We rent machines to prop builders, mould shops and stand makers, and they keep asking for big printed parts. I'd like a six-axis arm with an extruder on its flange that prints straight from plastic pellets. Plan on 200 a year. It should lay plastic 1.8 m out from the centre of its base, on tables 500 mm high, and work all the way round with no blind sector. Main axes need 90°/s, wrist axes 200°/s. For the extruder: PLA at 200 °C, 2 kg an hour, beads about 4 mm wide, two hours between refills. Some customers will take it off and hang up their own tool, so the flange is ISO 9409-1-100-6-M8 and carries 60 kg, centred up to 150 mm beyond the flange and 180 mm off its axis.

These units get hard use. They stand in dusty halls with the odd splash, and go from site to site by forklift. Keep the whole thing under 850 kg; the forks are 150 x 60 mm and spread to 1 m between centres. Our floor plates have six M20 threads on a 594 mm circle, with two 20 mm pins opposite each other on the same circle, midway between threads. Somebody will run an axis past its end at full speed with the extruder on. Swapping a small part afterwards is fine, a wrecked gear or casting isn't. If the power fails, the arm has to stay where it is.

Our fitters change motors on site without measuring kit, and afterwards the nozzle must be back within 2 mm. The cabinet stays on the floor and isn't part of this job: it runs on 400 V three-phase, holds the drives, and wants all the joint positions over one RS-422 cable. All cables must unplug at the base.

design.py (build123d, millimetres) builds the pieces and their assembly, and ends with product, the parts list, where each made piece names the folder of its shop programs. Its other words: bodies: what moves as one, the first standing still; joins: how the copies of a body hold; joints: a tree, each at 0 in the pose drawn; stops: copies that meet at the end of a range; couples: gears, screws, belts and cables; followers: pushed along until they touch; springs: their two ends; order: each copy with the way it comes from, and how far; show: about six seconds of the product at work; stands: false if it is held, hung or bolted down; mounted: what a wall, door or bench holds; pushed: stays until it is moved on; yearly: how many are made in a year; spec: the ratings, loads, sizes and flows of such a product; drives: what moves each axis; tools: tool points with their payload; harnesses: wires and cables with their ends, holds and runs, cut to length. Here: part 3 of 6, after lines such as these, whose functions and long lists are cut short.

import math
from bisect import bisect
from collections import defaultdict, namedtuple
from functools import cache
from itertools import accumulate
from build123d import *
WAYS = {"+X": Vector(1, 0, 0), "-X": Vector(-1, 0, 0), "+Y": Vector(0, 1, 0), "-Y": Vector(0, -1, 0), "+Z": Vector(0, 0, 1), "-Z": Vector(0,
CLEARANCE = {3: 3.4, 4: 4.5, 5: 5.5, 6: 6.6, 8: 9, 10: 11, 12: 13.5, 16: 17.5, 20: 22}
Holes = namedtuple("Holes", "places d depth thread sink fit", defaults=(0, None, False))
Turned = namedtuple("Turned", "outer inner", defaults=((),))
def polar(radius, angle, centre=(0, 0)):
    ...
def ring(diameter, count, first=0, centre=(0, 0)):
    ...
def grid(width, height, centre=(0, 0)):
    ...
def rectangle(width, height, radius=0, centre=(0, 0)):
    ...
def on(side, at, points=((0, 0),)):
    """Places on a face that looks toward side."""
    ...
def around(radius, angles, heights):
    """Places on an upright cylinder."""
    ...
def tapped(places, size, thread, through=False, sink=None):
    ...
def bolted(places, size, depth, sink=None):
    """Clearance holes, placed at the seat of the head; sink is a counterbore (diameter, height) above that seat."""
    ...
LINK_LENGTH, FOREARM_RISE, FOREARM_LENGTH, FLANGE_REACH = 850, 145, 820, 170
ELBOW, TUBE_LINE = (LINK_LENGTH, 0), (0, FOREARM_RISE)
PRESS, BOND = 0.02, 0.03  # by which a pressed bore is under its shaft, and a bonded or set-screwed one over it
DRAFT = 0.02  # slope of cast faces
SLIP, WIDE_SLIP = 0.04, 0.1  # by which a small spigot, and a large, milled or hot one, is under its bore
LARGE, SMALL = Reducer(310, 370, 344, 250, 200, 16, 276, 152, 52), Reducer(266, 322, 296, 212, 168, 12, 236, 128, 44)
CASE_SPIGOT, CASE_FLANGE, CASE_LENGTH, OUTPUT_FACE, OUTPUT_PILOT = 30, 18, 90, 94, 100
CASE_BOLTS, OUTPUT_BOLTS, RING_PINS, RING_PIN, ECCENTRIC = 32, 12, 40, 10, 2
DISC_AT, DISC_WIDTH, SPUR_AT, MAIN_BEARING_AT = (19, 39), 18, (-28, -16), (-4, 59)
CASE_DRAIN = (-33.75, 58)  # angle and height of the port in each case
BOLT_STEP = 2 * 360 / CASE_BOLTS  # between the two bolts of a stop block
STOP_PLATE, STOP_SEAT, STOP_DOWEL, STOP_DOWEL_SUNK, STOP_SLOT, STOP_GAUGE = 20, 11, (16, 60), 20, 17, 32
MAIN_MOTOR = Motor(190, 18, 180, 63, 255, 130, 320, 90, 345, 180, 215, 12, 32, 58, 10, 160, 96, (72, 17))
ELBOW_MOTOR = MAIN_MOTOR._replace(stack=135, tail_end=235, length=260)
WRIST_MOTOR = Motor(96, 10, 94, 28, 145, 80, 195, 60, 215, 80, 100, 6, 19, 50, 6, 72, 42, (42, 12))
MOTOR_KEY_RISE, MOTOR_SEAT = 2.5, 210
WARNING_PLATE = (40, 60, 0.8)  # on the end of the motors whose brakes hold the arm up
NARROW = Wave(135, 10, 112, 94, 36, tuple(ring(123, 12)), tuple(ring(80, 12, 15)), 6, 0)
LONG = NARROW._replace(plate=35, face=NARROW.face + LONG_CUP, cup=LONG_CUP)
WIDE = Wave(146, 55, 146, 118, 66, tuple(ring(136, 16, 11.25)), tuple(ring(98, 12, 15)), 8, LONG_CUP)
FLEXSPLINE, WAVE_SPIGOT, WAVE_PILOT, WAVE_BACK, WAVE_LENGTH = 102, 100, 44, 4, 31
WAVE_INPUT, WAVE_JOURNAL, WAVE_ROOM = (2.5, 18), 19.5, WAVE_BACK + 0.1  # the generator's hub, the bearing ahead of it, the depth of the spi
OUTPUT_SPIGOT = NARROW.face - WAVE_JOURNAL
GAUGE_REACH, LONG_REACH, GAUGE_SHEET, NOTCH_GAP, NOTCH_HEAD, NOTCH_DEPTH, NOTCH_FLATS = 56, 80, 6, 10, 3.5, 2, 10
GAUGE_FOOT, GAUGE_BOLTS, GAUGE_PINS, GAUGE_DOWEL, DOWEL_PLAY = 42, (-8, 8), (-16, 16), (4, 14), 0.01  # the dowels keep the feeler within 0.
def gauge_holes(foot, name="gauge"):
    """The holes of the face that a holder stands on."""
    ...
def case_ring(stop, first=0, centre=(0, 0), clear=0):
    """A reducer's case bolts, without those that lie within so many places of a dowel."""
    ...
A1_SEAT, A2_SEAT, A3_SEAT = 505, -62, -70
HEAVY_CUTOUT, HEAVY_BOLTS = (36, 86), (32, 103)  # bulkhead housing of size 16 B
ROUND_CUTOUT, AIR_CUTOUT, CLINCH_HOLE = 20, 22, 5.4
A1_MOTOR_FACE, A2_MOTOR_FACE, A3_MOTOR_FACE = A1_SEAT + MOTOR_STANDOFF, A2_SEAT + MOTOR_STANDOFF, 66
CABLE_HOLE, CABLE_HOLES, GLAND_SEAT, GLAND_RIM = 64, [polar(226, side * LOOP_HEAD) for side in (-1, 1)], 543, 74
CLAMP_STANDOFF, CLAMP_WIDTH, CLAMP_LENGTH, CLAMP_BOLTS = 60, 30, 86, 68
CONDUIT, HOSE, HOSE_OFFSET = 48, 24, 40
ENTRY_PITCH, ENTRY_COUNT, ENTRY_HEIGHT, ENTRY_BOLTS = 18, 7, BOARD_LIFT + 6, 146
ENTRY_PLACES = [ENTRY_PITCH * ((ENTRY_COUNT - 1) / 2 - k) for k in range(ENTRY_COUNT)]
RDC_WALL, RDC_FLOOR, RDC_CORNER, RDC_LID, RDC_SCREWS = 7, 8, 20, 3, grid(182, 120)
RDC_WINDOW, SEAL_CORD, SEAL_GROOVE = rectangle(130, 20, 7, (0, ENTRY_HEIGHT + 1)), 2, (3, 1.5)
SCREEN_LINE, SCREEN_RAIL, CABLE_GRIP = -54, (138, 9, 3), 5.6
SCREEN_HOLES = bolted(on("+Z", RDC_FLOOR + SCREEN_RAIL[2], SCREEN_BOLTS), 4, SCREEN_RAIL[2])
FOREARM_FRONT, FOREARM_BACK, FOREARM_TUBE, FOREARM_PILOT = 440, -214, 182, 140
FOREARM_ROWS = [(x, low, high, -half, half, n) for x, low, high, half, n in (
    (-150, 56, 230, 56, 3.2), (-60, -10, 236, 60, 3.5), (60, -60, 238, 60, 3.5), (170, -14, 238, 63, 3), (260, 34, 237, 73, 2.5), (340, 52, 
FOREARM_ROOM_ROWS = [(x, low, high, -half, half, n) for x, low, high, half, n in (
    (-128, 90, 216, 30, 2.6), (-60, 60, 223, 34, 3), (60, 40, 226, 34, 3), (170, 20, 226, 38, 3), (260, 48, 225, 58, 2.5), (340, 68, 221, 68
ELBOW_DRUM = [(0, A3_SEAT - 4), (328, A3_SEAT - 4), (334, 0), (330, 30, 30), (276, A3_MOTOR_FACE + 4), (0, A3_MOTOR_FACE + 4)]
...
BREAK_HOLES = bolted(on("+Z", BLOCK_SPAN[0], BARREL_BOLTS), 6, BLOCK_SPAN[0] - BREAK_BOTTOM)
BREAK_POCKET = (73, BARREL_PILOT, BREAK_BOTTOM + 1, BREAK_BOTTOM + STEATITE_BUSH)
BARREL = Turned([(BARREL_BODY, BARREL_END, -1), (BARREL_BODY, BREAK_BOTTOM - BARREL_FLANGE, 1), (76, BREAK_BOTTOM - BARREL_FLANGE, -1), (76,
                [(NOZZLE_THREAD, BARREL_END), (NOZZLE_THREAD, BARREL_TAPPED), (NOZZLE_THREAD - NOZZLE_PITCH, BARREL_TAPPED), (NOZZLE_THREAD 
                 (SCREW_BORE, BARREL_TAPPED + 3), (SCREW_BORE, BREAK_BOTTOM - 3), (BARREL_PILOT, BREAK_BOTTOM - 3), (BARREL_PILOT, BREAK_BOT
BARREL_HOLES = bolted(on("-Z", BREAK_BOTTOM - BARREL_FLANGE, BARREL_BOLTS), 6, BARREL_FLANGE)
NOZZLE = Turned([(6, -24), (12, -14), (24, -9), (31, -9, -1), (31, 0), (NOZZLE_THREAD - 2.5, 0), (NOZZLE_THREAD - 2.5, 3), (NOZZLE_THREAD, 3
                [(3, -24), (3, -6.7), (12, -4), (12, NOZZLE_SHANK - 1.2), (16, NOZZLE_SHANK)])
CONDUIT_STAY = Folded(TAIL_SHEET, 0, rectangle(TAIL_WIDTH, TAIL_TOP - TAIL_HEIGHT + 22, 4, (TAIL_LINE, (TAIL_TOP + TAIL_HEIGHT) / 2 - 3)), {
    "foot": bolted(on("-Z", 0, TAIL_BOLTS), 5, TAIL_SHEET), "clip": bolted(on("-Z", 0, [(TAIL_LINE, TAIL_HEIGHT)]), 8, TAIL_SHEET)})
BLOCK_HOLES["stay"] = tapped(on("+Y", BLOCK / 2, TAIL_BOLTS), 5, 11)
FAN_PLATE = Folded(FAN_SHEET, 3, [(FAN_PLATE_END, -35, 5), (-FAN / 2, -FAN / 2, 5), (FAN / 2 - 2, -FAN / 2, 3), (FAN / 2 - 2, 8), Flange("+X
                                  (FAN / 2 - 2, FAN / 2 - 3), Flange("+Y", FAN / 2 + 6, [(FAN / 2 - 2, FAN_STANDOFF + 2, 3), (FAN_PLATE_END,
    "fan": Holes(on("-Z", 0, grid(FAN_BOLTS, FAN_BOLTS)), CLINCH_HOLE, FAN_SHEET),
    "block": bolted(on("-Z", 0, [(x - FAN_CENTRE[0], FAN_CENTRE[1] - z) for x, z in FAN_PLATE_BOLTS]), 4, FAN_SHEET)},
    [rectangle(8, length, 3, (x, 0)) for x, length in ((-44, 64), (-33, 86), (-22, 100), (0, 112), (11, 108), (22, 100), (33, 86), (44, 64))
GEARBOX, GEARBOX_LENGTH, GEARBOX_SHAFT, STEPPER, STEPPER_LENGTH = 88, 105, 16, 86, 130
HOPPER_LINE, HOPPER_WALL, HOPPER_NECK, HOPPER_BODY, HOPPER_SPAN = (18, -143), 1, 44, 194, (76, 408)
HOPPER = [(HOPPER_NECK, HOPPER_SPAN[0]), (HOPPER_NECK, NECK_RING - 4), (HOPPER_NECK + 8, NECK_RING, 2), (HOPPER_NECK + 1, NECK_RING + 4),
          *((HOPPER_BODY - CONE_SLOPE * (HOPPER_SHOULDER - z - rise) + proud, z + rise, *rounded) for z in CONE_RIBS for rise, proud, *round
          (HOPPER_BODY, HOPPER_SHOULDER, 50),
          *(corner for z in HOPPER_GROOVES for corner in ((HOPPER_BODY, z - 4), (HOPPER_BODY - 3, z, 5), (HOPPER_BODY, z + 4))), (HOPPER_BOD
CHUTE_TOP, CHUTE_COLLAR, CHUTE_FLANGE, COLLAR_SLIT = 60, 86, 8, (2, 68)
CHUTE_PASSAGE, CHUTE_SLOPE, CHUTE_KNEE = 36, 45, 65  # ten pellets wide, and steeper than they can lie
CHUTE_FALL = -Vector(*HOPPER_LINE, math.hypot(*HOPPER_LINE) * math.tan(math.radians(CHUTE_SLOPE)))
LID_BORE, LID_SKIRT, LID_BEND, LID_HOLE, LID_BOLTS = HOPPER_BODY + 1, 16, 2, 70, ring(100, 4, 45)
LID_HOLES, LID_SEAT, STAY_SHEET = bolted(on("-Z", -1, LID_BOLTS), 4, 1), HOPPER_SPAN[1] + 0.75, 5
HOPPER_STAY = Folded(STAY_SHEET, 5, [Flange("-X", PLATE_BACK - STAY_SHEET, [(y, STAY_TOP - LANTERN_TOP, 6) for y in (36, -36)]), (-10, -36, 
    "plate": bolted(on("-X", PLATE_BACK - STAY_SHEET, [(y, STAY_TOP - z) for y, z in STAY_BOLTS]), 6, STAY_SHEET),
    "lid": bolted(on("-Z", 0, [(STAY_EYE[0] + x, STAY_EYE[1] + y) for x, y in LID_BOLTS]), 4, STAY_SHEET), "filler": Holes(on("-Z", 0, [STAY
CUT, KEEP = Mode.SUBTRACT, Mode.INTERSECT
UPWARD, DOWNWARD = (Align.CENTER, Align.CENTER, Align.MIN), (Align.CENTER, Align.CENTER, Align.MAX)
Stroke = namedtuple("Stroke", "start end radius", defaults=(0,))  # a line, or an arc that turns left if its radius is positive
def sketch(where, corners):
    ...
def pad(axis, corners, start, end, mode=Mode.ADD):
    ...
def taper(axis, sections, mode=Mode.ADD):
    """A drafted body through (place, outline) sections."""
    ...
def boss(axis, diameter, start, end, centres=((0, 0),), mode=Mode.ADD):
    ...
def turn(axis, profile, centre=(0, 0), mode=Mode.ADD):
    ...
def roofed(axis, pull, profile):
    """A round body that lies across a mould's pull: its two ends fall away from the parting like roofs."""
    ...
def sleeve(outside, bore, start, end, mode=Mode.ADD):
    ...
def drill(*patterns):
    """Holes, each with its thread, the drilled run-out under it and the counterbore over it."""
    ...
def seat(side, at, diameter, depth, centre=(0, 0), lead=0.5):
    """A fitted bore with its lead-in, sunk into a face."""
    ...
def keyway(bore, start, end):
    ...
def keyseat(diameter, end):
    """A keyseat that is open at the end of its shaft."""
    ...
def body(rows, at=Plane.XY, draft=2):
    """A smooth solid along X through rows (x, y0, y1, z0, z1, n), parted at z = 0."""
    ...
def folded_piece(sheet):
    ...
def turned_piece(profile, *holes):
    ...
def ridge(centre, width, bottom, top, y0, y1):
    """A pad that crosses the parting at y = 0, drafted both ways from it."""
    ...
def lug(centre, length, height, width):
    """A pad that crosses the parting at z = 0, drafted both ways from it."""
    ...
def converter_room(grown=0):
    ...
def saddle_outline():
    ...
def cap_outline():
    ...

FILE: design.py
def make_clamp_saddle():
    with BuildPart() as saddle:
        pad("Z", saddle_outline(), -CLAMP_WIDTH / 2, CLAMP_WIDTH / 2)
        drill(SADDLE_HOLES)
    return saddle.part


def make_clamp_cap():
    with BuildPart() as cap:
        pad("Z", cap_outline(), -CLAMP_WIDTH / 2, CLAMP_WIDTH / 2)
        boss("Z", HOSE, -CLAMP_WIDTH / 2, CLAMP_WIDTH / 2, [(HOSE_OFFSET, 0)], CUT)
        pad("Z", rectangle(HOSE_OFFSET, HOSE_THROAT, 0, (HOSE_OFFSET / 2, 0)), -CLAMP_WIDTH / 2, CLAMP_WIDTH / 2, CUT)
        drill(CLAMP_HOLES)
    return cap.part


# Forearm
def mirrored_outline(half, radius=0):
    """An outline that is symmetric about the forearm's line."""
    return [*((y, FOREARM_RISE - h, radius) for y, h, *_ in half), *((y, FOREARM_RISE + h, radius) for y, h, *_ in half[::-1])]


@cache
def forearm_skin():
    def belt_case_section(y, half, front):
        back = FOREARM_BACK - 6 + DRAFT * abs(y)
        return [(back, FOREARM_RISE - half), (front, FOREARM_RISE - half, 16), (front, FOREARM_RISE + half, 16), (back, FOREARM_RISE + half)]

    with BuildPart() as skin:
        add(body(FOREARM_ROWS, Plane.XZ))
        turn("Y", ELBOW_DRUM)
        turn("X", [(0, 385), (150, 385), (FOREARM_TUBE, 404, 12), (FOREARM_TUBE, FOREARM_FRONT + 3), (0, FOREARM_FRONT + 7)], TUBE_LINE)
        taper("Y", [(row[0], belt_case_section(*row)) for row in BELT_CASE])
        for x in TRAY_PADS:
            ridge(x, 40, 185, TRAY_FACE + 3, -44, 52)
        taper("Y", [(BRACKET_FACE - 3, rectangle(56, 70, 10, BRACKET_PAD)), (-50, rectangle(64, 78, 14, BRACKET_PAD))])
        x, y, z = CORE_HOLE.places[0][0]
        turn("Y", Turned([(CORE_HOLE.d + 28, y - 26), (CORE_HOLE.d + 20, y, 3)]), (x, z))
    return skin.part


@cache
def forearm_prints():
    """The openings: the belt case, the elbow's well, the wrist's mouth and the core hole."""
    (side, top), (x, y, z) = ELBOW_CEILING, CORE_HOLE.places[0][0]
    with BuildPart() as prints:
        turn("Y", ELBOW_ROOM)
        pad("X", [(side, top, 6), (60, top), (60, 160), (side, 160)], -150, 150, CUT)
        pad("X", mirrored_outline(BELT_ROOM, 12), FOREARM_BACK - 50, BELT_ROOM_FLOOR)
        turn("X", [(0, TUBE_BEARING_FACE - 3), (60, TUBE_BEARING_FACE - 3), (72, BELT_ROOM_FLOOR + 1), (0, BELT_ROOM_FLOOR + 1)], TUBE_LINE, CUT)
        turn("X", [(0, 396), (130, 396, 3), (130, FOREARM_FRONT + 60), (0, FOREARM_FRONT + 63)], TUBE_LINE)
        turn("Y", Turned([(CORE_HOLE.d, y - 45), (CORE_HOLE.d, y), (CORE_HOLE.d - 5, y + 35)]), (x, z))
    return prints.part


@cache
def forearm_room():
    side, top = ELBOW_CEILING
    with BuildPart() as wall:
        boss("Y", ELBOW_ROOM[4][0] + 2 * ELBOW_WALL, -60, 60)
        pad("X", [(side + ELBOW_WALL, top + ELBOW_WALL, 6), (70, top + ELBOW_WALL), (70, 170), (side + ELBOW_WALL, 170)], -170, 170, CUT)
    with BuildPart() as room:
        add(body(FOREARM_ROOM_ROWS, Plane.XZ))
        add(wall.part, mode=CUT)
        add(forearm_prints())
        boss("X", 35, TUBE_BEARING_FACE - 10, -110, [TUBE_LINE])
    return room.part


def make_forearm():
    with BuildPart() as forearm:
        add(forearm_skin())
        add(forearm_room(), mode=CUT)
        pad("X", [(-250, -200), (250, -200), (250, TRAY_FACE), (-250, TRAY_FACE)], FOREARM_BACK, FOREARM_FRONT, KEEP)
        pad("Y", rectangle(70, 80, 0, BRACKET_PAD), BRACKET_FACE - 10, BRACKET_FACE, CUT)
        boss("Y", 336, A3_SEAT - 10, A3_SEAT, mode=CUT)
        seat("-Y", A3_SEAT, SMALL.body, CASE_SPIGOT + 8, lead=1)
        pad("Y", rectangle(MOTOR_SEAT, MOTOR_SEAT, 10), A3_MOTOR_FACE, A3_MOTOR_FACE + 10, CUT)
        seat("+Y", A3_MOTOR_FACE, ELBOW_MOTOR.spigot, 6)
        seat("+X", FOREARM_FRONT, FOREARM_PILOT, 7, TUBE_LINE)
        boss("X", 70, TUBE_BEARING_FACE - 5, TUBE_BEARING_FACE, [TUBE_LINE], CUT)
        seat("-X", TUBE_BEARING_FACE, *FLOATING_SEAT, TUBE_LINE)
        drill(*FOREARM_HOLES.values())
    return forearm.part


def make_motor_plate():
    with BuildPart() as plate:
        pad("X", mirrored_outline(BELT_CASE, 6), WRIST_MOTOR_FACE, FOREARM_BACK)
        for axis, centre in MOTOR_LINES.items():
            seat("-X", WRIST_MOTOR_FACE, MOTOR_BORES[axis], MOTOR_PLATE, centre)
        drill(*MOTOR_PLATE_HOLES.values())
    return plate.part


def slide_slots():
    return [rectangle(SLIDE_TRAVEL + CLEARANCE[6], CLEARANCE[6], CLEARANCE[6] / 2, centre) for centre in SLIDE_SLOTS]


def make_motor_slide():
    with BuildPart() as slide:
        pad("Z", SLIDE_OUTLINE, 0, SLIDE_SHEET)
        boss("Z", WRIST_MOTOR.spigot, 0, SLIDE_SHEET, mode=CUT)
        for slot in slide_slots():
            pad("Z", slot, 0, SLIDE_SHEET, CUT)
        drill(SLIDE_HOLES)
    return slide.part


def make_motor_spacer():
    return turned_piece(SPACER, SPACER_HOLES, SPACER_PORT)


def make_supply_tray():
    return folded_piece(TRAY)


def make_dress_bracket():
    return folded_piece(BRACKET)


# Wrist drive
def make_shaft(name):
    outside, bore, length = SHAFTS[name]
    with BuildPart() as shaft:
        turn("Z", [(bore, 0), (outside, 0, -SHAFT_LEAD), (outside, length, -SHAFT_LEAD), (bore, length)])
        for groove in circlip_grooves(name):
            sleeve(outside + 1, *groove, CUT)
        keyseat(outside, 0)
        if name == "A6 shaft":
            drill(PIN_HOLE)
        else:
            keyseat(outside, length)
        if name == "A4 tube":
            sleeve(outside + 1, TUBE_JOURNAL, 0, JOURNAL_LENGTH, CUT)
        if name == "A5 tube":
            drill(NEEDLE_SEAT, STEADY_SEAT, STEADY_ENTRY)
    return shaft.part

def make_pulley(bore, teeth=PULLEY_TEETH):
    blank, flanks, outside = pulley_blank(bore, teeth), groove_line(teeth), (pulley_rim(teeth) / 2, 0)
    with BuildPart() as groove:
        pad("Z", [*flanks, Stroke(flanks[-1].end, outside), Stroke(outside, flanks[0].start)], PULLEY_LIP, PULLEY_WIDTH)
    with BuildPart() as pulley:
        turn("Z", blank)
        with PolarLocations(0, teeth):
            add(groove.part, mode=CUT)
        keyway(bore, blank.outer[0][1], blank.outer[-1][1])
        drill(pulley_screw(bore, teeth))
    return pulley.part


def keyed_piece(profile, keys):
    with BuildPart() as piece:
        turn("Z", profile)
        for diameter, end in keys:
            keyseat(diameter, end)
    return piece.part


def make_input_sleeve():
    return keyed_piece(INPUT_SLEEVE, SLEEVE_KEYS)


def make_input_shaft():
    gear_key, (diameter, end) = INPUT_KEYS
    width, length, depth, _ = WRIST_KEY
    with BuildPart() as shaft:
        turn("Z", INPUT_SHAFT)
        keyseat(*gear_key)
        pad("X", rectangle(width, length + 2 * width, width / 2, (0, end + (width - length) / 2)), diameter / 2 - depth, diameter / 2 + 1, CUT)
    return shaft.part


def make_bearing_cap():
    return turned_piece(BEARING_CAP, *BEARING_CAP_HOLES.values())


def make_pinion_cartridge():
    with BuildPart() as cartridge:
        turn("Z", CARTRIDGE)
        pad("Z", rectangle(80, CARTRIDGE_FLATS), CARTRIDGE_END, CARTRIDGE_HEAD, KEEP)
        drill(CARTRIDGE_HOLES)
    return cartridge.part


# Wrist
def make_wrist_housing():
    return turned_piece(WRIST_HOUSING, *HOUSING_HOLES.values())


def oval(inset=0):
    """The belt case's outline: an arc round each end, and two long arcs that touch both."""
    tail = PINION_LINES["A5"]
    a, b = OVAL_FLANK - HUB / 2, OVAL_FLANK - OVAL_TAIL
    x = (a * a - b * b + tail[0] ** 2) / (2 * tail[0])
    z = math.sqrt(a * a - x * x)
    head, end, flank = HUB / 2 - inset, OVAL_TAIL - inset, OVAL_FLANK - inset
    p, q = polar(head, math.degrees(math.atan2(z, -x))), polar(end, math.degrees(math.atan2(z, tail[0] - x)), tail)
    points = [(head, 0), p, q, (tail[0] - end, 0), (q[0], -q[1]), (p[0], -p[1])]
    return [Stroke(start, stop, r) for start, stop, r in zip(points, [*points[1:], points[0]], (head, flank, end, end, flank, head))]


def cover_bolts():
    line = sketch(Plane.XY, oval(COVER_LAND / 2)).wire()
    first = line.param_at_point((HUB / 2 - COVER_LAND / 2, 0, 0))
    return [tuple(line @ ((first + (k + 0.5) / COVER_SCREWS) % 1))[:2] for k in range(COVER_SCREWS)]


COVER_HOLES = bolted(on("-Y", COVER_FACE - COVER_RIM + 1, cover_bolts()), 5, COVER_RIM - 1, (9.5, 2))
WRIST_HOLES = {
    "A4": tapped(on("-X", WRIST_BACK, WIDE.bolts), 5, WRIST_FLANGE + 1),
    "cap": tapped(on("+X", TIP_FACE, [(y, z) for z, y in BEARING_CAP_BOLTS]), 4, 8),
    **gauge_holes(WRIST_PADS["A4"], "A4 gauge"), **gauge_holes(WRIST_PADS["A5"], "A5 gauge"),
    "A5": tapped(on("+Y", A5_SEAT, NARROW.bolts), 5, 14),
    "cover": tapped(on("-Y", COVER_FACE, cover_bolts()), 5, 12),
    "cartridges": tapped(on("-Y", CARTRIDGE_SEAT, [p for c in PINION_LINES.values() for p in ring(CARTRIDGE_BOLTS, 2, 90, c)]), 4, 9),
    "tensioners": tapped(on("-Y", BELT_FLOOR + 1, [p for p, _ in TENSIONERS.values()]), 4, 8, through=True, sink=(12, 2)),
    "oil": tapped(on("+Y", 37, [(GREASE_PORT, 0)]), 10, 14, through=True, sink=(18, 8)),
}
SWING_HOLES = {
    "output": bolted(on("+Y", SWING_FACE + SWING_WALL, NARROW.out_bolts), 6, SWING_WALL),
    "cap": tapped(on("+Y", CAP_FACE, [(x, z) for z, x in CAP_BOLTS]), 5, 11),
    "A6": tapped(on("+X", A6_SEAT, LONG.bolts), 5, 12),
    **gauge_holes(WRIST_PADS["A6"]),
    "notch": tapped(on("+Y", WRIST_GAUGES["A5"].origin.Y - NOTCH_GAP, [(WRIST_GAUGES["A5"].origin.X, 0)]), 5, 12, through=True, sink=(14, 3)),
}


@cache
def wrist_skin():
    with BuildPart() as skin:
        pad("Y", oval(), COVER_FACE - 8, -71)
        fillet(skin.faces().sort_by(Axis.Y)[-1].edges(), 10)
        pad("X", [(-72, 0), (-74, 80), (COVER_FACE - 3, 80), (COVER_FACE - 5, 0), (COVER_FACE - 3, -80), (-74, -80)], -250, 80, KEEP)
        turn("Y", [(0, -90), (HUB - 1, -90), (HUB - 1, HUB_RIM + 3), (0, HUB_RIM + 6)])
        add(body(NECK_ROWS) & roofed("X", "Z", [(240, WRIST_BACK), (240, NECK_ROWS[-1][0] - 0.5)]))
        add(body(WEB_ROWS))
        add(roofed("X", "Z", [(WIDE.flange + 3, WRIST_BACK - 4), (WIDE.flange + 3, WRIST_BACK + WRIST_FLANGE + 8, 4)]))
        for axis, length, height in (("A4", 22, 30), ("A5", 18, 16)):
            lug(tuple(WRIST_PADS[axis].offset(2.5 - height / 2).origin)[:2], length, height, GAUGE_FOOT)
    return skin.part


@cache
def wrist_room():
    with BuildPart() as room:
        pad("Y", oval(COVER_LAND), COVER_FACE - 35, BELT_FLOOR)
        fillet(room.faces().sort_by(Axis.Y)[-1].edges(), 3)
        turn("Y", [(0, SLEEVE_BOSS - 2.5), (56, SLEEVE_BOSS - 2.5), (66, BELT_FLOOR + 1), (0, BELT_FLOOR + 1)], mode=CUT)
        turn("Y", [(0, -90), (27, -90), (27, A5_SEAT - 1), (WAVE_SPIGOT - 12, A5_SEAT - 1), (WAVE_SPIGOT - 6, A5_SEAT + 3), (NARROW.flange - 5, A5_SEAT + 3, 3), (NARROW.flange - 5, 0), (0, 3)])
        turn("X", [(0, -285), (22, -284), (22, -221), (50, -221, 3), (50, BEVEL_ROOM_END, 8), (0, BEVEL_ROOM_END)])
        boss("Y", CARTRIDGE_BORE - 7, -90, -14, PINION_LINES.values())
    return room.part


def gauge_pad(foot):
    with Locations(foot):
        Box(30, GAUGE_FOOT + 8, 5, align=UPWARD, mode=CUT)


def make_wrist_body():
    with BuildPart() as wrist:
        add(wrist_skin())
        add(wrist_room(), mode=CUT)
        pad("Z", [(WRIST_BACK, COVER_FACE), (100, COVER_FACE), (100, 100), (WRIST_BACK, 100)], -100, 100, KEEP)
        seat("-X", WRIST_BACK, WAVE_SPIGOT, WAVE_ROOM)
        seat("-X", WRIST_BACK + WAVE_ROOM, *BEARING_SEATS["6804"])
        boss("X", 29, WRIST_BACK, -218, mode=CUT)
        boss("Y", HUB + 4, HUB_RIM, HUB_RIM + 10, mode=CUT)
        boss("Y", NARROW.flange + 1, A5_SEAT, HUB_RIM, mode=CUT)
        seat("+Y", A5_SEAT, WAVE_SPIGOT, WAVE_ROOM)
        seat("+Y", A5_SEAT - WAVE_ROOM, BEARING_SEATS["6904"][0], A5_SEAT - WAVE_ROOM - SLEEVE_BEARING)
        turn("Y", Turned([(64, COVER_FACE), (64, SLEEVE_BOSS), (33, SLEEVE_BOSS), (33, A5_SEAT)]), mode=CUT)
        for diameter, floor in TIP_STEPS:
            boss("X", diameter, floor, NECK_ROWS[-1][0], mode=CUT)
        for axis in ("A4", "A5"):
            gauge_pad(WRIST_PADS[axis])
        boss("Y", CARTRIDGE_FLANGE + 2, COVER_FACE, CARTRIDGE_SEAT, PINION_LINES.values(), CUT)
        for centre in PINION_LINES.values():
            seat("-Y", CARTRIDGE_SEAT, CARTRIDGE_BORE, CARTRIDGE_DEPTH, centre)
        drill(*WRIST_HOLES.values())
    return wrist.part


def cover_field(face):
    taper("Y", [(face - rise, rectangle(*(side - 2 * rise for side in COVER_FIELD), 26 - rise, FIELD_CENTRE)) for rise in (0, FIELD_RISE)])


@cache
def cover_skin():
    rim = COVER_FACE - COVER_RIM
    with BuildPart() as cover:
        taper("Y", [(rim, oval(COVER_LAND)), (COVER_TOP, oval(COVER_LAND + 3))])
        fillet(cover.faces().sort_by(Axis.Y)[0].edges(), 8)
        taper("Y", [(COVER_FACE + 2, oval()), (rim, oval(0.4))])
        cover_field(COVER_TOP)
    return cover.part


@cache
def cover_room():
    with BuildPart() as room:
        taper("Y", [(y, oval(COVER_LAND + 3 + inset)) for y, inset in ((COVER_FACE + 25, 6), (COVER_FACE + 2, 0), (COVER_TOP + COVER_WALL, COVER_WALL))])
        fillet(room.faces().sort_by(Axis.Y)[0].edges(), 4)
        cover_field(COVER_TOP + COVER_WALL)
    return room.part


def make_wrist_cover():
    with BuildPart() as cover:
        add(cover_skin())
        add(cover_room(), mode=CUT)
        pad("Y", rectangle(600, 200), COVER_FACE, COVER_FACE + 5, CUT)
        drill(COVER_HOLES)
    return cover.part


@cache
def swing_skin():
    with BuildPart() as skin:
        add(roofed("X", "Z", [(NOSE, 0), (NOSE, A6_SEAT + 4)]))
        taper("Z", [(z, [(-10, -80), (SWING_STEP - 4 + lean, -80), (SWING_STEP - 4 + lean, SWING_FACE - 4 + lean, 3), (-10, SWING_FACE - 4 + lean)]) for z, lean in ((-80, 2), (0, 0), (80, 2))], CUT)
        add([roofed("Y", "Z", profile) for profile in (SWING_HUB, SWING_SPIGOT)])
        lug(tuple(WRIST_PADS["A6"].offset(-4.5).origin)[:2], 18, 14, GAUGE_FOOT)
        lug((WRIST_GAUGES["A5"].origin.X + 5, WRIST_GAUGES["A5"].origin.Y - NOTCH_GAP - 4.5), 29, 13, 20)
    return skin.part


@cache
def swing_room():
    with BuildPart() as room:
        turn("Y", SWING_ROOM)
        turn("X", NOSE_ROOM)
        boss("X", 22, 40, 75)
    return room.part


def make_swing_housing():
    (bearing, width), end = BEARING_SEATS["6000"], SWING_FACE - OUTPUT_SPIGOT
    with BuildPart() as swing:
        add(swing_skin())
        add(swing_room(), mode=CUT)
        pad("Z", [(-100, SWING_FACE), (SWING_STEP, SWING_FACE), (SWING_STEP, -80), (A6_SEAT, -80), (A6_SEAT, CAP_FACE), (-100, CAP_FACE)], -80, 80, KEEP)
        turn("Y", [(0, SWING_FACE), (WAVE_PILOT - SLIP, SWING_FACE), (WAVE_PILOT - SLIP, end, -0.5), (0, end)])
        seat("-Y", end, *BEARING_SEATS["6902"])
        boss("Y", 23, end, 0, mode=CUT)
        seat("+Y", CAP_FACE, SWING_OPENING, CAP_FACE - SWING_FACE - SWING_WALL)
        seat("+Y", SWING_FACE + SWING_WALL, bearing, SWING_WALL + width)
        seat("+X", A6_SEAT, WAVE_SPIGOT, WAVE_BACK + 1)
        seat("+X", NOSE_ROOM[0][1], BEARING_SEATS["6804"][0], NOSE_ROOM[0][1] - NOSE_BEARING)
        boss("X", 29, 45, NOSE_BEARING, mode=CUT)
        gauge_pad(WRIST_PADS["A6"])
        drill(*SWING_HOLES.values())
    return swing.part


def make_swing_cap():
    return turned_piece(SWING_CAP, CAP_HOLES)


def make_tool_flange():
    with BuildPart() as flange:
        turn("Z", TOOL_FLANGE)
        seat("-Z", -OUTPUT_SPIGOT, *BEARING_SEATS["6902"])
        boss("Z", 23, -OUTPUT_SPIGOT, BEARINGS["6902"][2] + 1 - OUTPUT_SPIGOT, mode=CUT)
        drill(*FLANGE_HOLES.values())
    return flange.part


# Extruder
def make_adapter():
    return turned_piece(ADAPTER, *ADAPTER_HOLES.values())


def head_plate_outline():
    low, high = HEAD_PLATE_SPAN
    return rectangle(BLOCK - 8, high - low, 10, (0, (low + high) / 2))


def make_head_plate():
    with BuildPart() as plate:
        pad("X", head_plate_outline(), PLATE_BACK, -BLOCK / 2)
        boss("X", PLATE_PILOT, PLATE_BACK, -BLOCK / 2, mode=CUT)
        drill(*HEAD_PLATE_HOLES.values())
    return plate.part


def inlet_outline(play=0):
    return rectangle(INLET[0] - play, INLET[1] - play, 8, INLET_CENTRE)


def make_feed_housing():
    with BuildPart() as housing:
        pad("Z", rectangle(BLOCK, BLOCK), *BLOCK_SPAN)
        boss("Z", SCREW_BORE + 1, *BLOCK_SPAN, mode=CUT)
        seat("+Z", BLOCK_SPAN[1], LANTERN_PILOT, BLOCK_SPAN[1] - THRUST_FACE)
        boss("Z", BEARING_RELIEF, THRUST_FACE - 1, THRUST_FACE, mode=CUT)
        seat("-Z", BLOCK_SPAN[0], BUSH_SEAT, BUSH_SPAN[1] - BLOCK_SPAN[0])
        pad("Y", inlet_outline(), -BLOCK / 2, 0, CUT)
        for side in FIN_SIDES:
            with Locations(*[Plane(WAYS[side] * BLOCK / 2 + Vector(0, 0, z), WAYS[side]) for z in FIN_SLOTS]):
                Box(2 * FIN_DEPTH, BLOCK, FIN_SLOT, mode=CUT)
        drill(*BLOCK_HOLES.values())
    return housing.part


def make_feed_bush():
    return turned_piece(FEED_BUSH)


def make_bearing_lantern():
    bearing, width = BEARING_SEATS["7202"]
    with BuildPart() as lantern:
        pad("Z", rectangle(BLOCK, BLOCK), BLOCK_SPAN[1], LANTERN_TOP)
        turn("Z", Turned([(LANTERN_PILOT - WIDE_SLIP, THRUST_FACE + 0.2, -0.5), (LANTERN_PILOT - WIDE_SLIP, BLOCK_SPAN[1])]))
        seat("-Z", THRUST_FACE + 0.2, bearing, 2 * width - 0.2)
        seat("+Z", LANTERN_TOP, LANTERN_BORE, LANTERN_TOP - LANTERN_FLOOR)
        boss("Z", BEARING_RELIEF, BLOCK_SPAN[1], LANTERN_FLOOR, mode=CUT)
        drill(*LANTERN_HOLES.values())
    return lantern.part


@cache
@cache
def screw_channel(upper, lower):
    """One turn of it, downward from the origin, in which the root goes from one diameter to the other."""
    width, outside, sections = SCREW_LEAD - SCREW_LAND, SCREW_BORE / 2 + 1, []
    with BuildPart() as channel:
        for angle in range(0, 361, 15):
            root, top = (upper + (lower - upper) * angle / 360) / 2, -SCREW_LEAD * angle / 360
            corners = [(root, top, ROOT_FILLET), (root, top - width, ROOT_FILLET), (outside, top - width), (outside, top)]
            sections.append(sketch(Plane.XZ.rotated((0, 0, -angle)), corners).face())
        loft(sections)
    return channel.part


def screw_root(turns):
    return FEED_ROOT + (METERING_ROOT - FEED_ROOT) * min(max(turns - FEED_TURNS, 0) / TAPER_TURNS, 1)


def make_extruder_screw():
    (tip, top), crest = SCREW_SPAN, SCREW_BORE - SCREW_PLAY
    neck, shoulder = RUN_OUT[0] - 1, RUN_OUT[1] + RUN_OUT_FILLET
    with BuildPart() as shank:
        turn("Z", Turned([(crest, neck), (crest, THRUST_FACE), (SCREW_SHANK, THRUST_FACE), (SCREW_SHANK, top, -0.5)]))
        turn("Z", [(RUN_OUT_ROOT, neck), (2 * crest, neck), (2 * crest, shoulder), (RUN_OUT_ROOT, shoulder, RUN_OUT_FILLET)], mode=CUT)
        turn("Z", [(0, top - 4), (4.6, top), (0, top)], mode=CUT)  # centre hole
    with BuildPart() as screw:
        boss("Z", crest, tip, neck)
        for k in range(FEED_TURNS + TAPER_TURNS + METERING_TURNS):
            add(Pos(0, 0, RUN_OUT[1] - k * SCREW_LEAD) * screw_channel(screw_root(k), screw_root(k + 1)), mode=CUT)
        add(shank.part)
        keyseat(SCREW_SHANK, top)
    return screw.part


def make_thermal_break():
    with BuildPart() as spool:
        turn("Z", THERMAL_BREAK)
        sleeve(*BREAK_POCKET, CUT)
        drill(BREAK_HOLES)
    return spool.part


def make_barrel():
    return turned_piece(BARREL, BARREL_HOLES)


def make_nozzle():
    with BuildPart() as nozzle:
        turn("Z", NOZZLE)
        pad("Z", rectangle(40, NOZZLE_FLATS), -30, NOZZLE_SHANK, KEEP)
    return nozzle.part


def make_fan_plate():
    return folded_piece(FAN_PLATE)


def make_conduit_stay():
    return folded_piece(CONDUIT_STAY)


def make_cable_guard():
    with BuildPart() as guard:
        pad("Y", GUARD_OUTLINE, *GUARD_SPAN)
        pad("Z", rectangle(2 * (GUARD_FACE - 4), GUARD_CHANNEL, 6, (0, GUARD_LINE)), 80, 170, CUT)
        pad("X", rectangle(GUARD_CHANNEL, 60, 4, (GUARD_LINE, GUARD_LIP + 30)), BLOCK / 2, GUARD_FACE, CUT)
        drill(GUARD_HOLES)
    return guard.part


def chute_skin():
    x, y = HOPPER_LINE
    face = -BLOCK / 2 - CHUTE_FLANGE
    with BuildPart() as skin:
        taper("Y", [(face, rectangle(46, 94, 6, (6, -14))), (y, rectangle(46, 62, 6, (x, 54)))])
        turn("Z", [(0, 16), (40, 16), (60, 30), (60, CHUTE_TOP + 12), (HOPPER_NECK + 8, CHUTE_TOP + 16), (HOPPER_NECK + 8, CHUTE_COLLAR), (0, CHUTE_COLLAR)], HOPPER_LINE)
        pad("Z", rectangle(18, 12, 1, (x - HOPPER_NECK / 2 - 9, y)), CHUTE_TOP + 14, CHUTE_COLLAR)
        pad("Y", rectangle(BLOCK - 2, 108, 4, (0, -19)), face, -BLOCK / 2)
        pad("Y", inlet_outline(INLET_PLAY), -BLOCK / 2, -0.5)
    return skin.part


def chute_mouth():
    shoulder = HOPPER_SPAN[0] - 0.3
    with BuildPart() as mouth:
        turn("Z", Turned([(24, CHUTE_KNEE - 14), (CHUTE_PASSAGE + 1, CHUTE_KNEE - 7), (HOPPER_NECK - 2, shoulder), (HOPPER_NECK, shoulder),
                          (HOPPER_NECK, CHUTE_COLLAR - 1), (HOPPER_NECK + 4, CHUTE_COLLAR + 1), (HOPPER_NECK + 4, CHUTE_COLLAR + 20)]), HOPPER_LINE)
    return mouth.part


def chute_passage():
    """With the half of the screw's bore that it opens into."""
    with BuildPart() as passage:
        turn("Z", Turned([(BUSH_SEAT + 1, BUSH_SPAN[0]), (BUSH_SEAT + 1, BUSH_SPAN[1] + 6), (SCREW_BORE + 2, BUSH_SPAN[1] + 12), (SCREW_BORE + 2, 0)]))
        with Locations(Plane((*HOPPER_LINE, CHUTE_KNEE), z_dir=CHUTE_FALL)):
            Cylinder(CHUTE_PASSAGE / 2, CHUTE_FALL.length + 2 * CHUTE_PASSAGE, align=UPWARD)
    return passage.part


def make_feed_chute():
    x, y = HOPPER_LINE
    with BuildPart() as chute:
        add(chute_skin())
        add([chute_passage(), chute_mouth()], mode=CUT)
        pad("Z", rectangle(90, COLLAR_SLIT[0], 0, (x - 45, y)), COLLAR_SLIT[1], CHUTE_COLLAR, CUT)
        drill(CHUTE_HOLES, COLLAR_HOLE)
    return chute.part


CHUTE_HOLES = bolted(on("-Y", -BLOCK / 2 - CHUTE_FLANGE, CHUTE_BOLTS), 5, CHUTE_FLANGE)
COLLAR_HOLE = bolted(on("-Y", HOPPER_LINE[1] - 6, [(HOPPER_LINE[0] - HOPPER_NECK / 2 - 12, CHUTE_COLLAR - 6)]), 4, 12)


def inside_of(profile, wall):
    """The profile that lies one wall inside another."""
    points = [Vector(d / 2, z) for d, z, *_ in profile]
    ways = [(b - a).normalized() for a, b in zip(points, points[1:])]
    inner = []
    for here, before, after, (_, _, *rounded) in zip(points, [ways[0], *ways], [*ways, ways[-1]], profile):
        moved = here + WAYS["+Z"].cross(before + after) * (wall / (1 + before.dot(after)))
        inner.append((2 * moved.X, moved.Y, *(radius - math.copysign(wall, before.cross(after).Z) for radius in rounded)))
    return inner


def make_hopper():
    return turned_piece(Turned(HOPPER, inside_of(HOPPER, HOPPER_WALL)))


def make_hopper_lid():
    return turned_piece(Turned([(LID_BORE + 2, -1, LID_BEND + 1), (LID_BORE + 2, LID_SKIRT)], [(LID_HOLE, -1), (LID_HOLE, 0), (LID_BORE, 0, LID_BEND), (LID_BORE, LID_SKIRT)]), LID_HOLES)


def make_hopper_stay():
    return folded_piece(HOPPER_STAY)


# Bought: cycloidal reducers
def case_holes(stop, clear=0):
    return bolted(on("+Z", CASE_FLANGE, case_ring(stop, clear=clear)), 12, CASE_FLANGE)


def carrier_holes(size):
    return tapped(on("+Z", OUTPUT_FACE, ring(size.out_bolts, OUTPUT_BOLTS, 15)), size.out_size, 24, through=True)


def case_drain(size):
    return tapped(around(size.body / 2 - 1, CASE_DRAIN[:1], CASE_DRAIN[1:]), 10, (size.body - size.pin_circle) / 2 - 2, through=True, sink=(18, 2))

@cache
def make_reducer_case(stop, ratio):
    size = stop.size
    bore, round_gears = size.pin_circle + 4, round(2 * size.crank_circle - pinion_diameter(size, ratio) + 2)
    with BuildPart() as case:
        turn("Z", Turned([(size.body - WIDE_SLIP, -CASE_SPIGOT, -1), (size.body - WIDE_SLIP, 0), (size.flange, 0, -1), (size.flange, CASE_FLANGE, -1), (size.body, CASE_FLANGE),
                          (size.body, CASE_LENGTH, -2)], [(round_gears, -CASE_SPIGOT), (round_gears, MAIN_BEARING_AT[0]), (bore, MAIN_BEARING_AT[0]), (bore, CASE_LENGTH)]))
        boss("Z", RING_PIN, DISC_AT[0], DISC_AT[1] + DISC_WIDTH, ring(size.pin_circle, RING_PINS))
        with BuildSketch():
            for k in stop.first_bolts:
                with PolarLocations(size.bolts / 2, 1, (k + 0.5) * BOLT_STEP):
                    SlotOverall(STOP_SLOT, STOP_DOWEL[0] + PRESS)
        extrude(amount=CASE_FLANGE, mode=CUT)
        drill(case_holes(stop), case_drain(size))
    return case.part


@cache
def make_reducer_carrier(size):
    with BuildPart() as carrier:
        sleeve(size.carrier, 56, -13, DISC_AT[0] - 2)
        boss("Z", size.eye - 2 * ECCENTRIC - 2, 0, 70, ring(size.crank_circle, 3, 60))
        turn("Z", Turned([(size.carrier, MAIN_BEARING_AT[1]), (size.carrier, OUTPUT_FACE, -1), (OUTPUT_PILOT - SLIP, OUTPUT_FACE), (OUTPUT_PILOT - SLIP, OUTPUT_FACE + 10, -1)]))
        boss("Z", 30.2, -13, 68.2, ring(size.crank_circle, 3), CUT)
        drill(carrier_holes(size))
    return carrier.part


@cache
def make_cycloid_disc(size):
    radius, points = size.pin_circle / 2, []
    for k in range(10 * (RING_PINS - 1)):
        t = 2 * math.pi * k / (10 * (RING_PINS - 1))
        slow, fast = Vector(math.cos(t), math.sin(t)), Vector(math.cos(RING_PINS * t), math.sin(RING_PINS * t))
        points.append(slow * radius - fast * ECCENTRIC - (slow * radius - fast * ECCENTRIC * RING_PINS).normalized() * (RING_PIN / 2 + 0.25))
    with BuildPart() as disc:
        with BuildSketch():
            with BuildLine():
                for k in range(0, len(points), 10):
                    Spline(*[points[(k + i + 5) % len(points)] for i in range(11)])
            make_face()
            Circle(28, mode=CUT)
            with PolarLocations(size.crank_circle / 2, 6):
                Circle(size.eye / 2, mode=CUT)
        extrude(amount=DISC_WIDTH)
    return disc.part


def pinion_diameter(size, ratio):
    """The pitch diameter of the input pinion: ratio = 1 + pins x wheel / pinion."""
    return size.crank_circle / (1 + (ratio - 1) / RING_PINS)


def make_reducer_crank(size, ratio):
    with BuildPart() as crank:
        boss("Z", 30, SPUR_AT[0], 68)
        boss("Z", size.crank_circle - pinion_diameter(size, ratio) - 0.4, *SPUR_AT)
        for at, side in zip(DISC_AT, (1, -1)):
            boss("Z", size.eye - 0.2, at, at + DISC_WIDTH, [(side * ECCENTRIC, 0)])
    return crank.part


def pinion_screw(standoff):
    return tapped(on("-X", -25, [(0, MAIN_MOTOR.reach - standoff - 22)]), 6, 9.5, through=True)


def make_input_pinion(size, ratio, standoff):
    tip = MAIN_MOTOR.reach - standoff
    with BuildPart() as pinion:
        turn("Z", Turned([(50, tip - 45, -1), (50, tip + 6, -2), (pinion_diameter(size, ratio), tip + 6), (pinion_diameter(size, ratio), SPUR_AT[1], -1)],
                         [(MAIN_MOTOR.shaft + BOND, tip - 45, -0.5), (MAIN_MOTOR.shaft + BOND, tip)]))
        keyway(MAIN_MOTOR.shaft, tip - 45, tip)
        drill(pinion_screw(standoff))
    return pinion.part


def make_washer(outside, bore, thickness):
    return turned_piece(Turned([(outside, 0), (outside, thickness)], [(bore, 0), (bore, thickness)]))


def make_ring(outside, bore, width):
    return turned_piece(Turned([(outside, 0, -0.3), (outside, width, -0.3)], [(bore, 0), (bore, width)]))


def make_shaft_seal(size):
    outside, bore = size.pin_circle + 4, size.carrier + 0.1
    return turned_piece([(outside, 0), (outside, 9), (bore + 2, 9), (bore, 2), (bore + 5, 2), (bore + 7, 6), (outside - 5, 6), (outside - 5, 0)])


def make_tube_seal():
    bore, outside, width = TUBE_SEAL
    return turned_piece([(bore + 2, 0), (outside, 0), (outside, width, -0.5), (outside - 3, width), (outside - 3, 1.5), (bore + 5, 1.5), (bore + 4, 6), (bore + 2, 6), (bore + 0.02, 5)])


# Bought: servomotors
def motor_holes(motor):
    return Holes(on("+Z", motor.plate, ring(motor.bolts, 4, 45)), {6: 7, 12: 14}[motor.screw], motor.plate)  # flanges to IEC 60072


def motor_sockets(motor):
    """Mouth and way out of the power and the resolver socket."""
    if motor is WRIST_MOTOR:
        return [(Vector(motor.square / 2 + 16, y, motor.stack - 5), WAYS["+Z"]) for y in (-15, 15)]
    return [(Vector(motor.tail / 2 + 20, -25, z), WAYS["-Y"]) for z in (motor.tail_end - 48, motor.tail_end - 15)]


def notched(square, notch):
    quarter = [(square / 2, notch, 2), (notch, notch, 4), (notch, square / 2, 2)]
    return [(x * c - y * s, x * s + y * c, r) for c, s in ((1, 0), (0, 1), (-1, 0), (0, -1)) for x, y, r in quarter]


def motor_layout(motor):
    """Outside, bore, start and length of the parts in a motor's housing."""
    bearing, width = motor.bearing
    return {"stator": (motor.stator, motor.rotor + 2, width + 12, motor.stack - width - 22), "brake": (motor.cap + 8, motor.shaft + 6, motor.stack + width + 8, 24),
            "resolver": (motor.cap - 14, motor.shaft + 9, motor.tail_end + 2, 12), "bearing": (bearing, motor.shaft + 0.06, 2, width)}


def make_motor_housing(motor):
    bearing, width = motor.bearing
    with BuildPart() as housing:
        pad("Z", rectangle(motor.flange, motor.flange, motor.screw), 0, motor.plate)
        turn("Z", Turned([(motor.spigot - WIDE_SLIP, -3.5, -0.5), (motor.spigot - WIDE_SLIP, 0)]))
        pad("Z", notched(motor.square, motor.notch), motor.plate, motor.stack)
        pad("Z", rectangle(motor.tail, motor.tail, -20), motor.stack, motor.tail_end)
        turn("Z", Turned([(motor.cap, motor.tail_end), (motor.cap, motor.length, 4)]))
        for mouth, out in motor_sockets(motor):
            with Locations(Plane(mouth, z_dir=out)):
                Cylinder(12, 38, align=DOWNWARD)
            with Locations(mouth - out * 25 - Vector(12, 0, 0)):
                Box(24, 22, 22)
        turn("Z", Turned([(motor.shaft + 1, -4), (motor.shaft + 1, 2), (bearing, 2), (bearing, width + 2), (motor.stator, width + 6), (motor.stator, motor.stack - 6),
                          (bearing, motor.stack - 6), (bearing, motor.stack + width), (motor.cap + 8, motor.stack + width), (motor.cap + 8, motor.tail_end - 4),
                          (motor.cap - 14, motor.tail_end - 4), (motor.cap - 14, motor.length - 4)]), mode=CUT)
        drill(motor_holes(motor))
    return housing.part


def make_motor_rotor(motor):
    layout = motor_layout(motor)
    with BuildPart() as rotor:
        turn("Z", Turned([(motor.shaft, -motor.reach, -1), (motor.shaft, motor.tail_end + 14)]))
        boss("Z", motor.rotor, layout["stator"][2], sum(layout["stator"][2:]))
        boss("Z", motor.cap, layout["brake"][2] - 4, layout["brake"][2] - 0.3)
        boss("Z", motor.shaft + 8, layout["resolver"][2], sum(layout["resolver"][2:]))
        pad("X", rectangle(motor.key, motor.reach - 12, motor.key / 2, (0, -motor.reach / 2 - 4)), 0, motor.shaft / 2 + MOTOR_KEY_RISE)
    return rotor.part


def make_motor_part(motor, part):
    outside, bore, _, length = motor_layout(motor)[part]
    return make_ring(outside, bore, length)


# Bought: strain-wave gears
def wave_holes(size):
    return bolted(on("+Z", size.plate, size.bolts), 5, size.plate)


def wave_threads(size):
    return tapped(on("+Z", size.face, size.out_bolts), size.out_size, 2.5 * size.out_size, through=True)


def roller_track(size, play=0):
    half, track, middle = 4 + play, size.hub + 2, 25 + size.cup
    return [(track - 2 * half, middle), (track, middle - half), (track + 2 * half, middle), (track, middle + half)]


def make_crossed_rollers(size):
    return turned_piece(roller_track(size))


def make_circular_spline(size, start, end):
    """With a long cup, the spline and the bearing's outer ring are two lengths of this case."""
    length, journal, relief = WAVE_LENGTH + size.cup, WAVE_JOURNAL + size.cup, max(FLEXSPLINE + 2, size.hub + 0.2)
    step = [(size.body, size.plate), (size.body, length, -1)] if size.plate < length else []
    with BuildPart() as case:
        turn("Z", Turned([(WAVE_SPIGOT - SLIP, -WAVE_BACK, -0.5), (WAVE_SPIGOT - SLIP, 0), (size.flange, 0, -0.5), (size.flange, size.plate, -0.5), *step],
                         [(29, -WAVE_BACK), (29, 2), (FLEXSPLINE, 2), (FLEXSPLINE, 16), (relief, 16), (relief, journal), (size.hub + 0.2, journal), (size.hub + 0.2, length)]))
        turn("Z", roller_track(size), mode=CUT)
        drill(wave_holes(size))
        boss("Z", size.flange + 2, start, end, mode=KEEP)
    return case.part


def make_flexspline(size):
    floor = 18 + size.cup
    with BuildPart() as output:
        turn("Z", Turned([(FLEXSPLINE - 0.3, 3), (FLEXSPLINE - 0.3, floor + 1), (size.hub - SLIP, floor + 1), (size.hub - SLIP, size.face, -0.5)],
                         [(FLEXSPLINE - 2, 3), (FLEXSPLINE - 2, floor), (WAVE_PILOT, floor), (WAVE_PILOT, size.face, -0.5)]))
        turn("Z", roller_track(size, 0.1), mode=CUT)
        drill(wave_threads(size))
    return output.part


def make_wave_generator(bore):
    (back, front), fit, cam = WAVE_INPUT, bore - PRESS, FLEXSPLINE - 2.2
    mouth = [(bore - 4, back), (bore - 4, TUBE_STOP), (fit, TUBE_STOP)] if bore == SHAFTS["A4 tube"][0] else [(fit, back, -0.4)]
    with BuildPart() as generator:
        turn("Z", Turned([(cam, back), (cam, 15), (40, 15), (40, front)], [*mouth, (fit, front, -0.4)]))
        keyway(bore, back, front)
    return generator.part


# Bought: gears, belts, bearings and fastenings
def make_mitre_gear(bore, pinned):
    """The apex of the pitch cone is the origin."""
    m, pitch = MITRE_MODULE, MITRE_MODULE * MITRE_TEETH / 2
    cone, lean = pitch * math.sqrt(2), math.sqrt(0.5)
    toe = 1 - MITRE_FACE / cone
    tip, root = (2 * (pitch + m * lean), pitch - m * lean), (2 * (pitch - 2.5), pitch + 2.5)
    involute = lambda angle: math.tan(angle) - angle
    base = cone * math.cos(math.radians(20))

    def flank(height):
        half = (math.pi * m / 4 + 0.08) / cone + involute(math.acos(min(base / (cone + height), 1))) - involute(math.radians(20))
        return (cone + height) * math.cos(half) - cone, (cone + height) * math.sin(half)

    side = [flank(h * m) for h in (-1.25, -0.7, 0, 0.6, 1.3)]
    gap = [*side, *((u, -v) for u, v in side[::-1])]
    with BuildPart() as cutter:
        loft([sketch(Plane((pitch * k, 0, pitch * k), (1, 0, -1), (1, 0, 1)), [(u * k, v * k) for u, v in gap]).face() for k in (toe - 0.05, 1.05)], ruled=True)
    with BuildPart() as gear:
        hub = min(bore + 12, 28)
        turn("Z", [(bore + BOND, root[1] * toe), (root[0] * toe, root[1] * toe), (tip[0] * toe, tip[1] * toe), tip, root, (hub, root[1]), (hub, MITRE_BACK), (bore + BOND, MITRE_BACK, -0.4)])
        with PolarLocations(0, MITRE_TEETH, 90 / MITRE_TEETH):
            add(cutter.part, mode=CUT)
        if pinned:
            boss("Y", CROSS_PIN, -hub / 2, hub / 2, [(0, PINION_LINES["A6"][0] - GREASE_PORT)], CUT)
        else:
            keyway(bore, 10, MITRE_BACK)
    return gear.part


def make_belt(span, teeth):
    """Round a usual pulley at the origin, and one with so many teeth on +X."""
    near, far = pulley_tip(PULLEY_TEETH) / 2, pulley_tip(teeth) / 2
    angle, count = 90 + math.degrees(math.asin((far - near) / span)), int(span / BELT_PITCH) - 5

    def loop(grown):
        a, b, c, d = polar(near + grown, angle), polar(near + grown, -angle), polar(far + grown, -angle, (span, 0)), polar(far + grown, angle, (span, 0))
        back, front = (-near - grown, 0), (span + far + grown, 0)
        return [Stroke(a, back, near + grown), Stroke(back, b, near + grown), Stroke(b, c), Stroke(c, front, far + grown), Stroke(front, d, far + grown), Stroke(d, a)]

    with BuildPart() as belt:
        pad("Z", loop(BELT_BACK), 0, BELT_WIDTH)
        pad("Z", loop(0.025), 0, BELT_WIDTH, CUT)
        boss("Z", 3, 0, BELT_WIDTH, [polar((span + BELT_PITCH * (2 * k + 1 - count)) / 2, side * (angle - 90), polar(near, side * angle)) for k in range(count) for side in (-1, 1)])
    return belt.part


def make_bearing_ring(name, outer):
    bore, outside, width = BEARINGS[name]
    parting = bore + 0.32 * (outside - bore)
    return make_ring(outside, parting + 0.1, width) if outer else make_ring(parting, bore - PRESS / 2, width)


def make_key(size):
    with BuildPart() as key:
        Box(size.width, size.width, size.length, align=(Align.MIN, Align.CENTER, Align.MAX))
    return key.part


def coupling_screws(size):
    return [tapped(on("-X", -size.outside / 2, [(0, (start + end) / 2)]), 4, (size.outside - bore) / 2 + 0.5, through=True) for bore, start, end, _ in size.hubs]


def make_coupling(size):
    """Where the hubs stand apart, a bellows joins them."""
    (small, _, step, _), (large, start, length, _) = size.hubs
    folds = [(size.outside - (2 if k % 2 else 9), step + (start - step) * k / 10) for k in range(11) if start > step]
    with BuildPart() as coupling:
        turn("Z", Turned([(size.outside, 0, -1), (size.outside, step)], [(small + BOND, 0, -0.4), (small + BOND, step)]))
        if folds:
            turn("Z", Turned(folds, [(d - 2, z) for d, z in folds]))
        turn("Z", Turned([(size.outside, start), (size.outside, length, -1)], [(large + BOND, start), (large + BOND, length, -0.4)]))
        keyway(small, 0, step)
        keyway(large, start, length)
        drill(*coupling_screws(size))
    return coupling.part


CAP_HEADS = {3: (5.5, 2.5), 4: (7, 3), 5: (8.5, 4), 6: (10, 5), 8: (13, 6), 10: (16, 8), 12: (18, 10), 16: (24, 14)}  # ISO 4762: head, key
BUTTON_HEADS = {4: (7.6, 2.5, 2.2), 6: (10.5, 4, 3.3)}  # ISO 7380: head, key, height


def hexagon(flats):
    return ring(flats / math.cos(math.radians(30)), 6)


def make_cap_screw(size, length):
    head, key = CAP_HEADS[size]
    with BuildPart() as screw:
        turn("Z", Turned([(size, -length, -0.4), (size, 0), (head, 0), (head, size, -size / 10)]))
        pad("Z", hexagon(key), 0.45 * size, size, CUT)
    return screw.part


def make_button_screw(size, length):
    head, key, height = BUTTON_HEADS[size]
    with BuildPart() as screw:
        turn("Z", Turned([(size, -length, -0.4), (size, 0), (head, 0), (head, 0.2 * height), (0.7 * head, height, height / 2)]))
        pad("Z", hexagon(key), 0.35 * height, height, CUT)
    return screw.part


def make_set_screw(size, length):
    with BuildPart() as screw:
        turn("Z", Turned([(size, -length, -0.12 * size), (size, 0)]))
        pad("Z", hexagon(size / 2), -2.3, 0, CUT)
    return screw.part


def make_tensioner_stud(height):
    with BuildPart() as stud:
        boss("Z", 8, 0, height - ROLLER_WIDTH - 0.5)
        boss("Z", ROLLER_BORE - SLIP, height - ROLLER_WIDTH - 0.5, height, [(ROLLER_THROW, 0)])
        boss("Z", CLEARANCE[4], 0, height, mode=CUT)
    return stud.part


def make_oil_plug():
    with BuildPart() as plug:
        turn("Z", Turned([(10, -8, -0.5), (10, 0), (16, 0), (16, 3, -0.5)]))
        pad("Z", hexagon(5), -2, 3, CUT)
    return plug.part


def make_buffer(diameter, height, stud):
    return turned_piece(Turned([(8, -stud, -0.5), (8, 0), (diameter, 0), (diameter - 3, height, 4)]))


def make_circlip(groove, outside, thickness, gap):
    with BuildPart() as circlip:
        sleeve(outside, groove, 0, thickness)
        pad("Z", rectangle(outside, gap, 0, (outside / 2, 0)), 0, thickness, CUT)
    return circlip.part


def make_spring(outside, wire, length, turns):
    with BuildPart() as spring:
        with BuildLine() as coil:
            Helix((length - wire) / turns, length - wire, (outside - wire) / 2, (0, 0, wire / 2))
        with BuildSketch(Plane(coil.line @ 0, z_dir=coil.line % 0)):
            Circle(wire / 2)
        sweep(is_frenet=True)
    return spring.part


def make_warning_plate():
    width, height, sheet = WARNING_PLATE
    with BuildPart() as plate:
        pad("Z", rectangle(width, height, 3), 0, sheet)
    return plate.part


def make_dowel(size, length=20):
    return turned_piece(Turned([(size, 0, -size / 10), (size, length, -size / 10)]))


def make_hole_cap(hole, wall):
    return turned_piece(Turned([(hole + 0.8, -wall, -1), (hole + 0.8, 0), (hole + 9, 0), (hole + 9, 3, 2)], [(hole - 7, -wall), (hole - 7, 0)]))


def make_lid_seal():
    """The lid squeezes it by a quarter."""
    path = sketch(Plane.XY.offset(SEAL_CORD / 2), converter_room(RDC_WALL / 2)).wire()
    with BuildPart() as seal:
        with BuildSketch(Plane(path @ 0, z_dir=path % 0)):
            Circle(SEAL_CORD / 2)
        sweep(path=path)
    return seal.part


def make_clinch_nut():
    return turned_piece(Turned([(CLINCH_HOLE, -0.9), (CLINCH_HOLE, 0), (7.9, 0), (7.9, 2)], [(4, -0.9), (4, 2)]))


def make_lock_nut(size):
    with BuildPart() as nut:
        pad("Z", hexagon(size + 4), 0, 4)
        boss("Z", size, 0, 4, mode=CUT)
    return nut.part


# Bought: sockets and cable holders
HEAVY_HOLES = bolted(on("+Z", 5, grid(*HEAVY_BOLTS)), 4, 5)


def make_heavy_socket():
    with BuildPart() as socket:
        pad("Z", rectangle(44, 113, 4), 0, 5)
        pad("Z", rectangle(43, 93, 5), 5, 29)
        pad("Z", rectangle(HEAVY_CUTOUT[0] - 1, HEAVY_CUTOUT[1] - 1, 3), -8, 0)
        pad("Z", rectangle(35, 85, 3), 14, 29, CUT)
        boss("Z", 2.5, 14, 25, [(7 * u - 3.5, 7 * v - 3.5) for u in range(-1, 3) for v in range(-4, 6)])
        drill(HEAVY_HOLES)
    return socket.part


def make_round_socket():
    return turned_piece(Turned([(ROUND_CUTOUT, -12, -0.5), (ROUND_CUTOUT, 0), (28, 0), (28, 4, -0.5), (23, 4), (23, 16, -0.5)], [(18, 14), (18, 16)]))


def make_air_union():
    return turned_piece(Turned([(AIR_CUTOUT, -16, -0.5), (AIR_CUTOUT, 0), (27, 0), (27, 5, -0.5), (21, 5), (21, 16, -1)], [(7, -16), (7, 16)]))


ENTRY_HOLES = bolted(on("-Y", -12, [(s * ENTRY_BOLTS / 2, ENTRY_HEIGHT) for s in (-1, 1)]), 4, 12)


def make_cable_entry():
    with BuildPart() as entry:
        pad("Y", rectangle(ENTRY_BOLTS + 14, 36, 4, (0, ENTRY_HEIGHT + 1)), -12, 0)
        boss("Y", CABLE_GRIP, -12, 0, [(x, ENTRY_HEIGHT) for x in ENTRY_PLACES], CUT)
        drill(ENTRY_HOLES)
    return entry.part


def make_screen_rail():
    length, width, sheet = SCREEN_RAIL
    span = SCREEN_LINE - width / 2, SCREEN_LINE + width / 2
    with BuildPart() as rail:
        pad("Z", rectangle(length, width, 2, (0, SCREEN_LINE)), RDC_FLOOR, RDC_FLOOR + sheet)
        for x in ENTRY_PLACES:
            pad("Z", rectangle(8, width, 0, (x, SCREEN_LINE)), RDC_FLOOR, ENTRY_HEIGHT + 4)
            pad("Y", rectangle(4, 6, 0, (x, ENTRY_HEIGHT + 3)), *span, CUT)
        boss("Y", CABLE_GRIP, *span, [(x, ENTRY_HEIGHT) for x in ENTRY_PLACES], CUT)
        drill(SCREEN_HOLES)
    return rail.part


def make_gland(bore):
    return turned_piece(Turned([(CABLE_HOLE + 0.6, -28, -2), (CABLE_HOLE + 0.6, 0), (GLAND_RIM, 0), (GLAND_RIM, 6, 2)], [(bore, -28, 1.5), (bore, 6, 2)]))


def make_conduit_cuff():
    half = CLAMP_WIDTH / 2
    return turned_piece(Turned([(58, -half - 45, 1), (64, -half), (CONDUIT, -half), (CONDUIT, half), (58, half), (58, half + 8, 2)],
                               [(LINER_BORE + 8, -half - 45), (LINER_BORE + 2, -half - 4), (LINER_BORE, -half - 2), (LINER_BORE, half + 2), (LINER_BORE + 6, half + 8)]))


def make_clamp_liner():
    half, lip = CLAMP_WIDTH / 2, CONDUIT + 4
    return turned_piece(Turned([(lip, -half - 2), (lip, -half), (CONDUIT, -half), (CONDUIT, half), (lip, half), (lip, half + 2)], [(LINER_BORE, -half - 2, 1), (LINER_BORE, half + 2, 1)]))


def clip_eye(bore, height, tilt):
    neck = bore / 2 + 10
    return Pos(0, 0, height - neck) * Rot(0, -tilt, 0) * Pos(0, 0, neck)


def make_clip(bore, height, stud, tilt):
    """A lined pipe clip on a post with an M8 stud or nut; the bundle passes along X. One that tilts has a ball joint."""
    with BuildPart() as eye:
        turn("X", [(bore, -10, 1.5), (bore + 9, -10), (bore + 9, 10), (bore, 10, 1.5)])
        if tilt:
            with Locations((0, 0, -bore / 2 - 10)):
                Sphere(9)
    with BuildPart() as clip:
        pad("Z", hexagon(13), 0, height - bore / 2 - (10 if tilt else 1))
        boss("Z", 8, 0, -10 if stud else 14, mode=Mode.ADD if stud else CUT)
        add(clip_eye(bore, height, tilt) * eye.part)
    return clip.part


# Bought: the extruder's drive, heaters, fan and terminal box
GEARBOX_HOLES = bolted(on("+Z", 10, NEMA34_BOLTS), 5, 10)
GEARBOX_THREADS = tapped(on("+Z", GEARBOX_LENGTH, NEMA34_BOLTS), 5, 14, through=True)


def make_gearbox_case():
    with BuildPart() as case:
        pad("Z", rectangle(BLOCK, BLOCK, 3), 0, 10)
        boss("Z", LANTERN_BORE - SLIP, -4, 0)
        boss("Z", BLOCK - 2, 10, GEARBOX_LENGTH - 40)
        pad("Z", rectangle(GEARBOX, GEARBOX, -5), GEARBOX_LENGTH - 40, GEARBOX_LENGTH)
        turn("Z", Turned([(16.1, -4), (16.1, 20), (66, 20), (66, 60), (26.1, 60), (26.1, GEARBOX_LENGTH - 3), (73, GEARBOX_LENGTH - 3), (73, GEARBOX_LENGTH)]), mode=CUT)
        drill(GEARBOX_HOLES, GEARBOX_THREADS)
    return case.part


def make_gearbox_carrier():
    with BuildPart() as carrier:
        turn("Z", Turned([(GEARBOX_SHAFT, -40, -0.5), (GEARBOX_SHAFT, 20.2), (62, 20.2), (62, 34)]))
        boss("Z", 28, 34, 56, ring(36.6, 3))
        pad("X", rectangle(SCREW_KEY.width, 25, SCREW_KEY.width / 2, (0, -26)), 0, GEARBOX_SHAFT / 2 + SCREW_KEY.width - SCREW_KEY.seat)
    return carrier.part
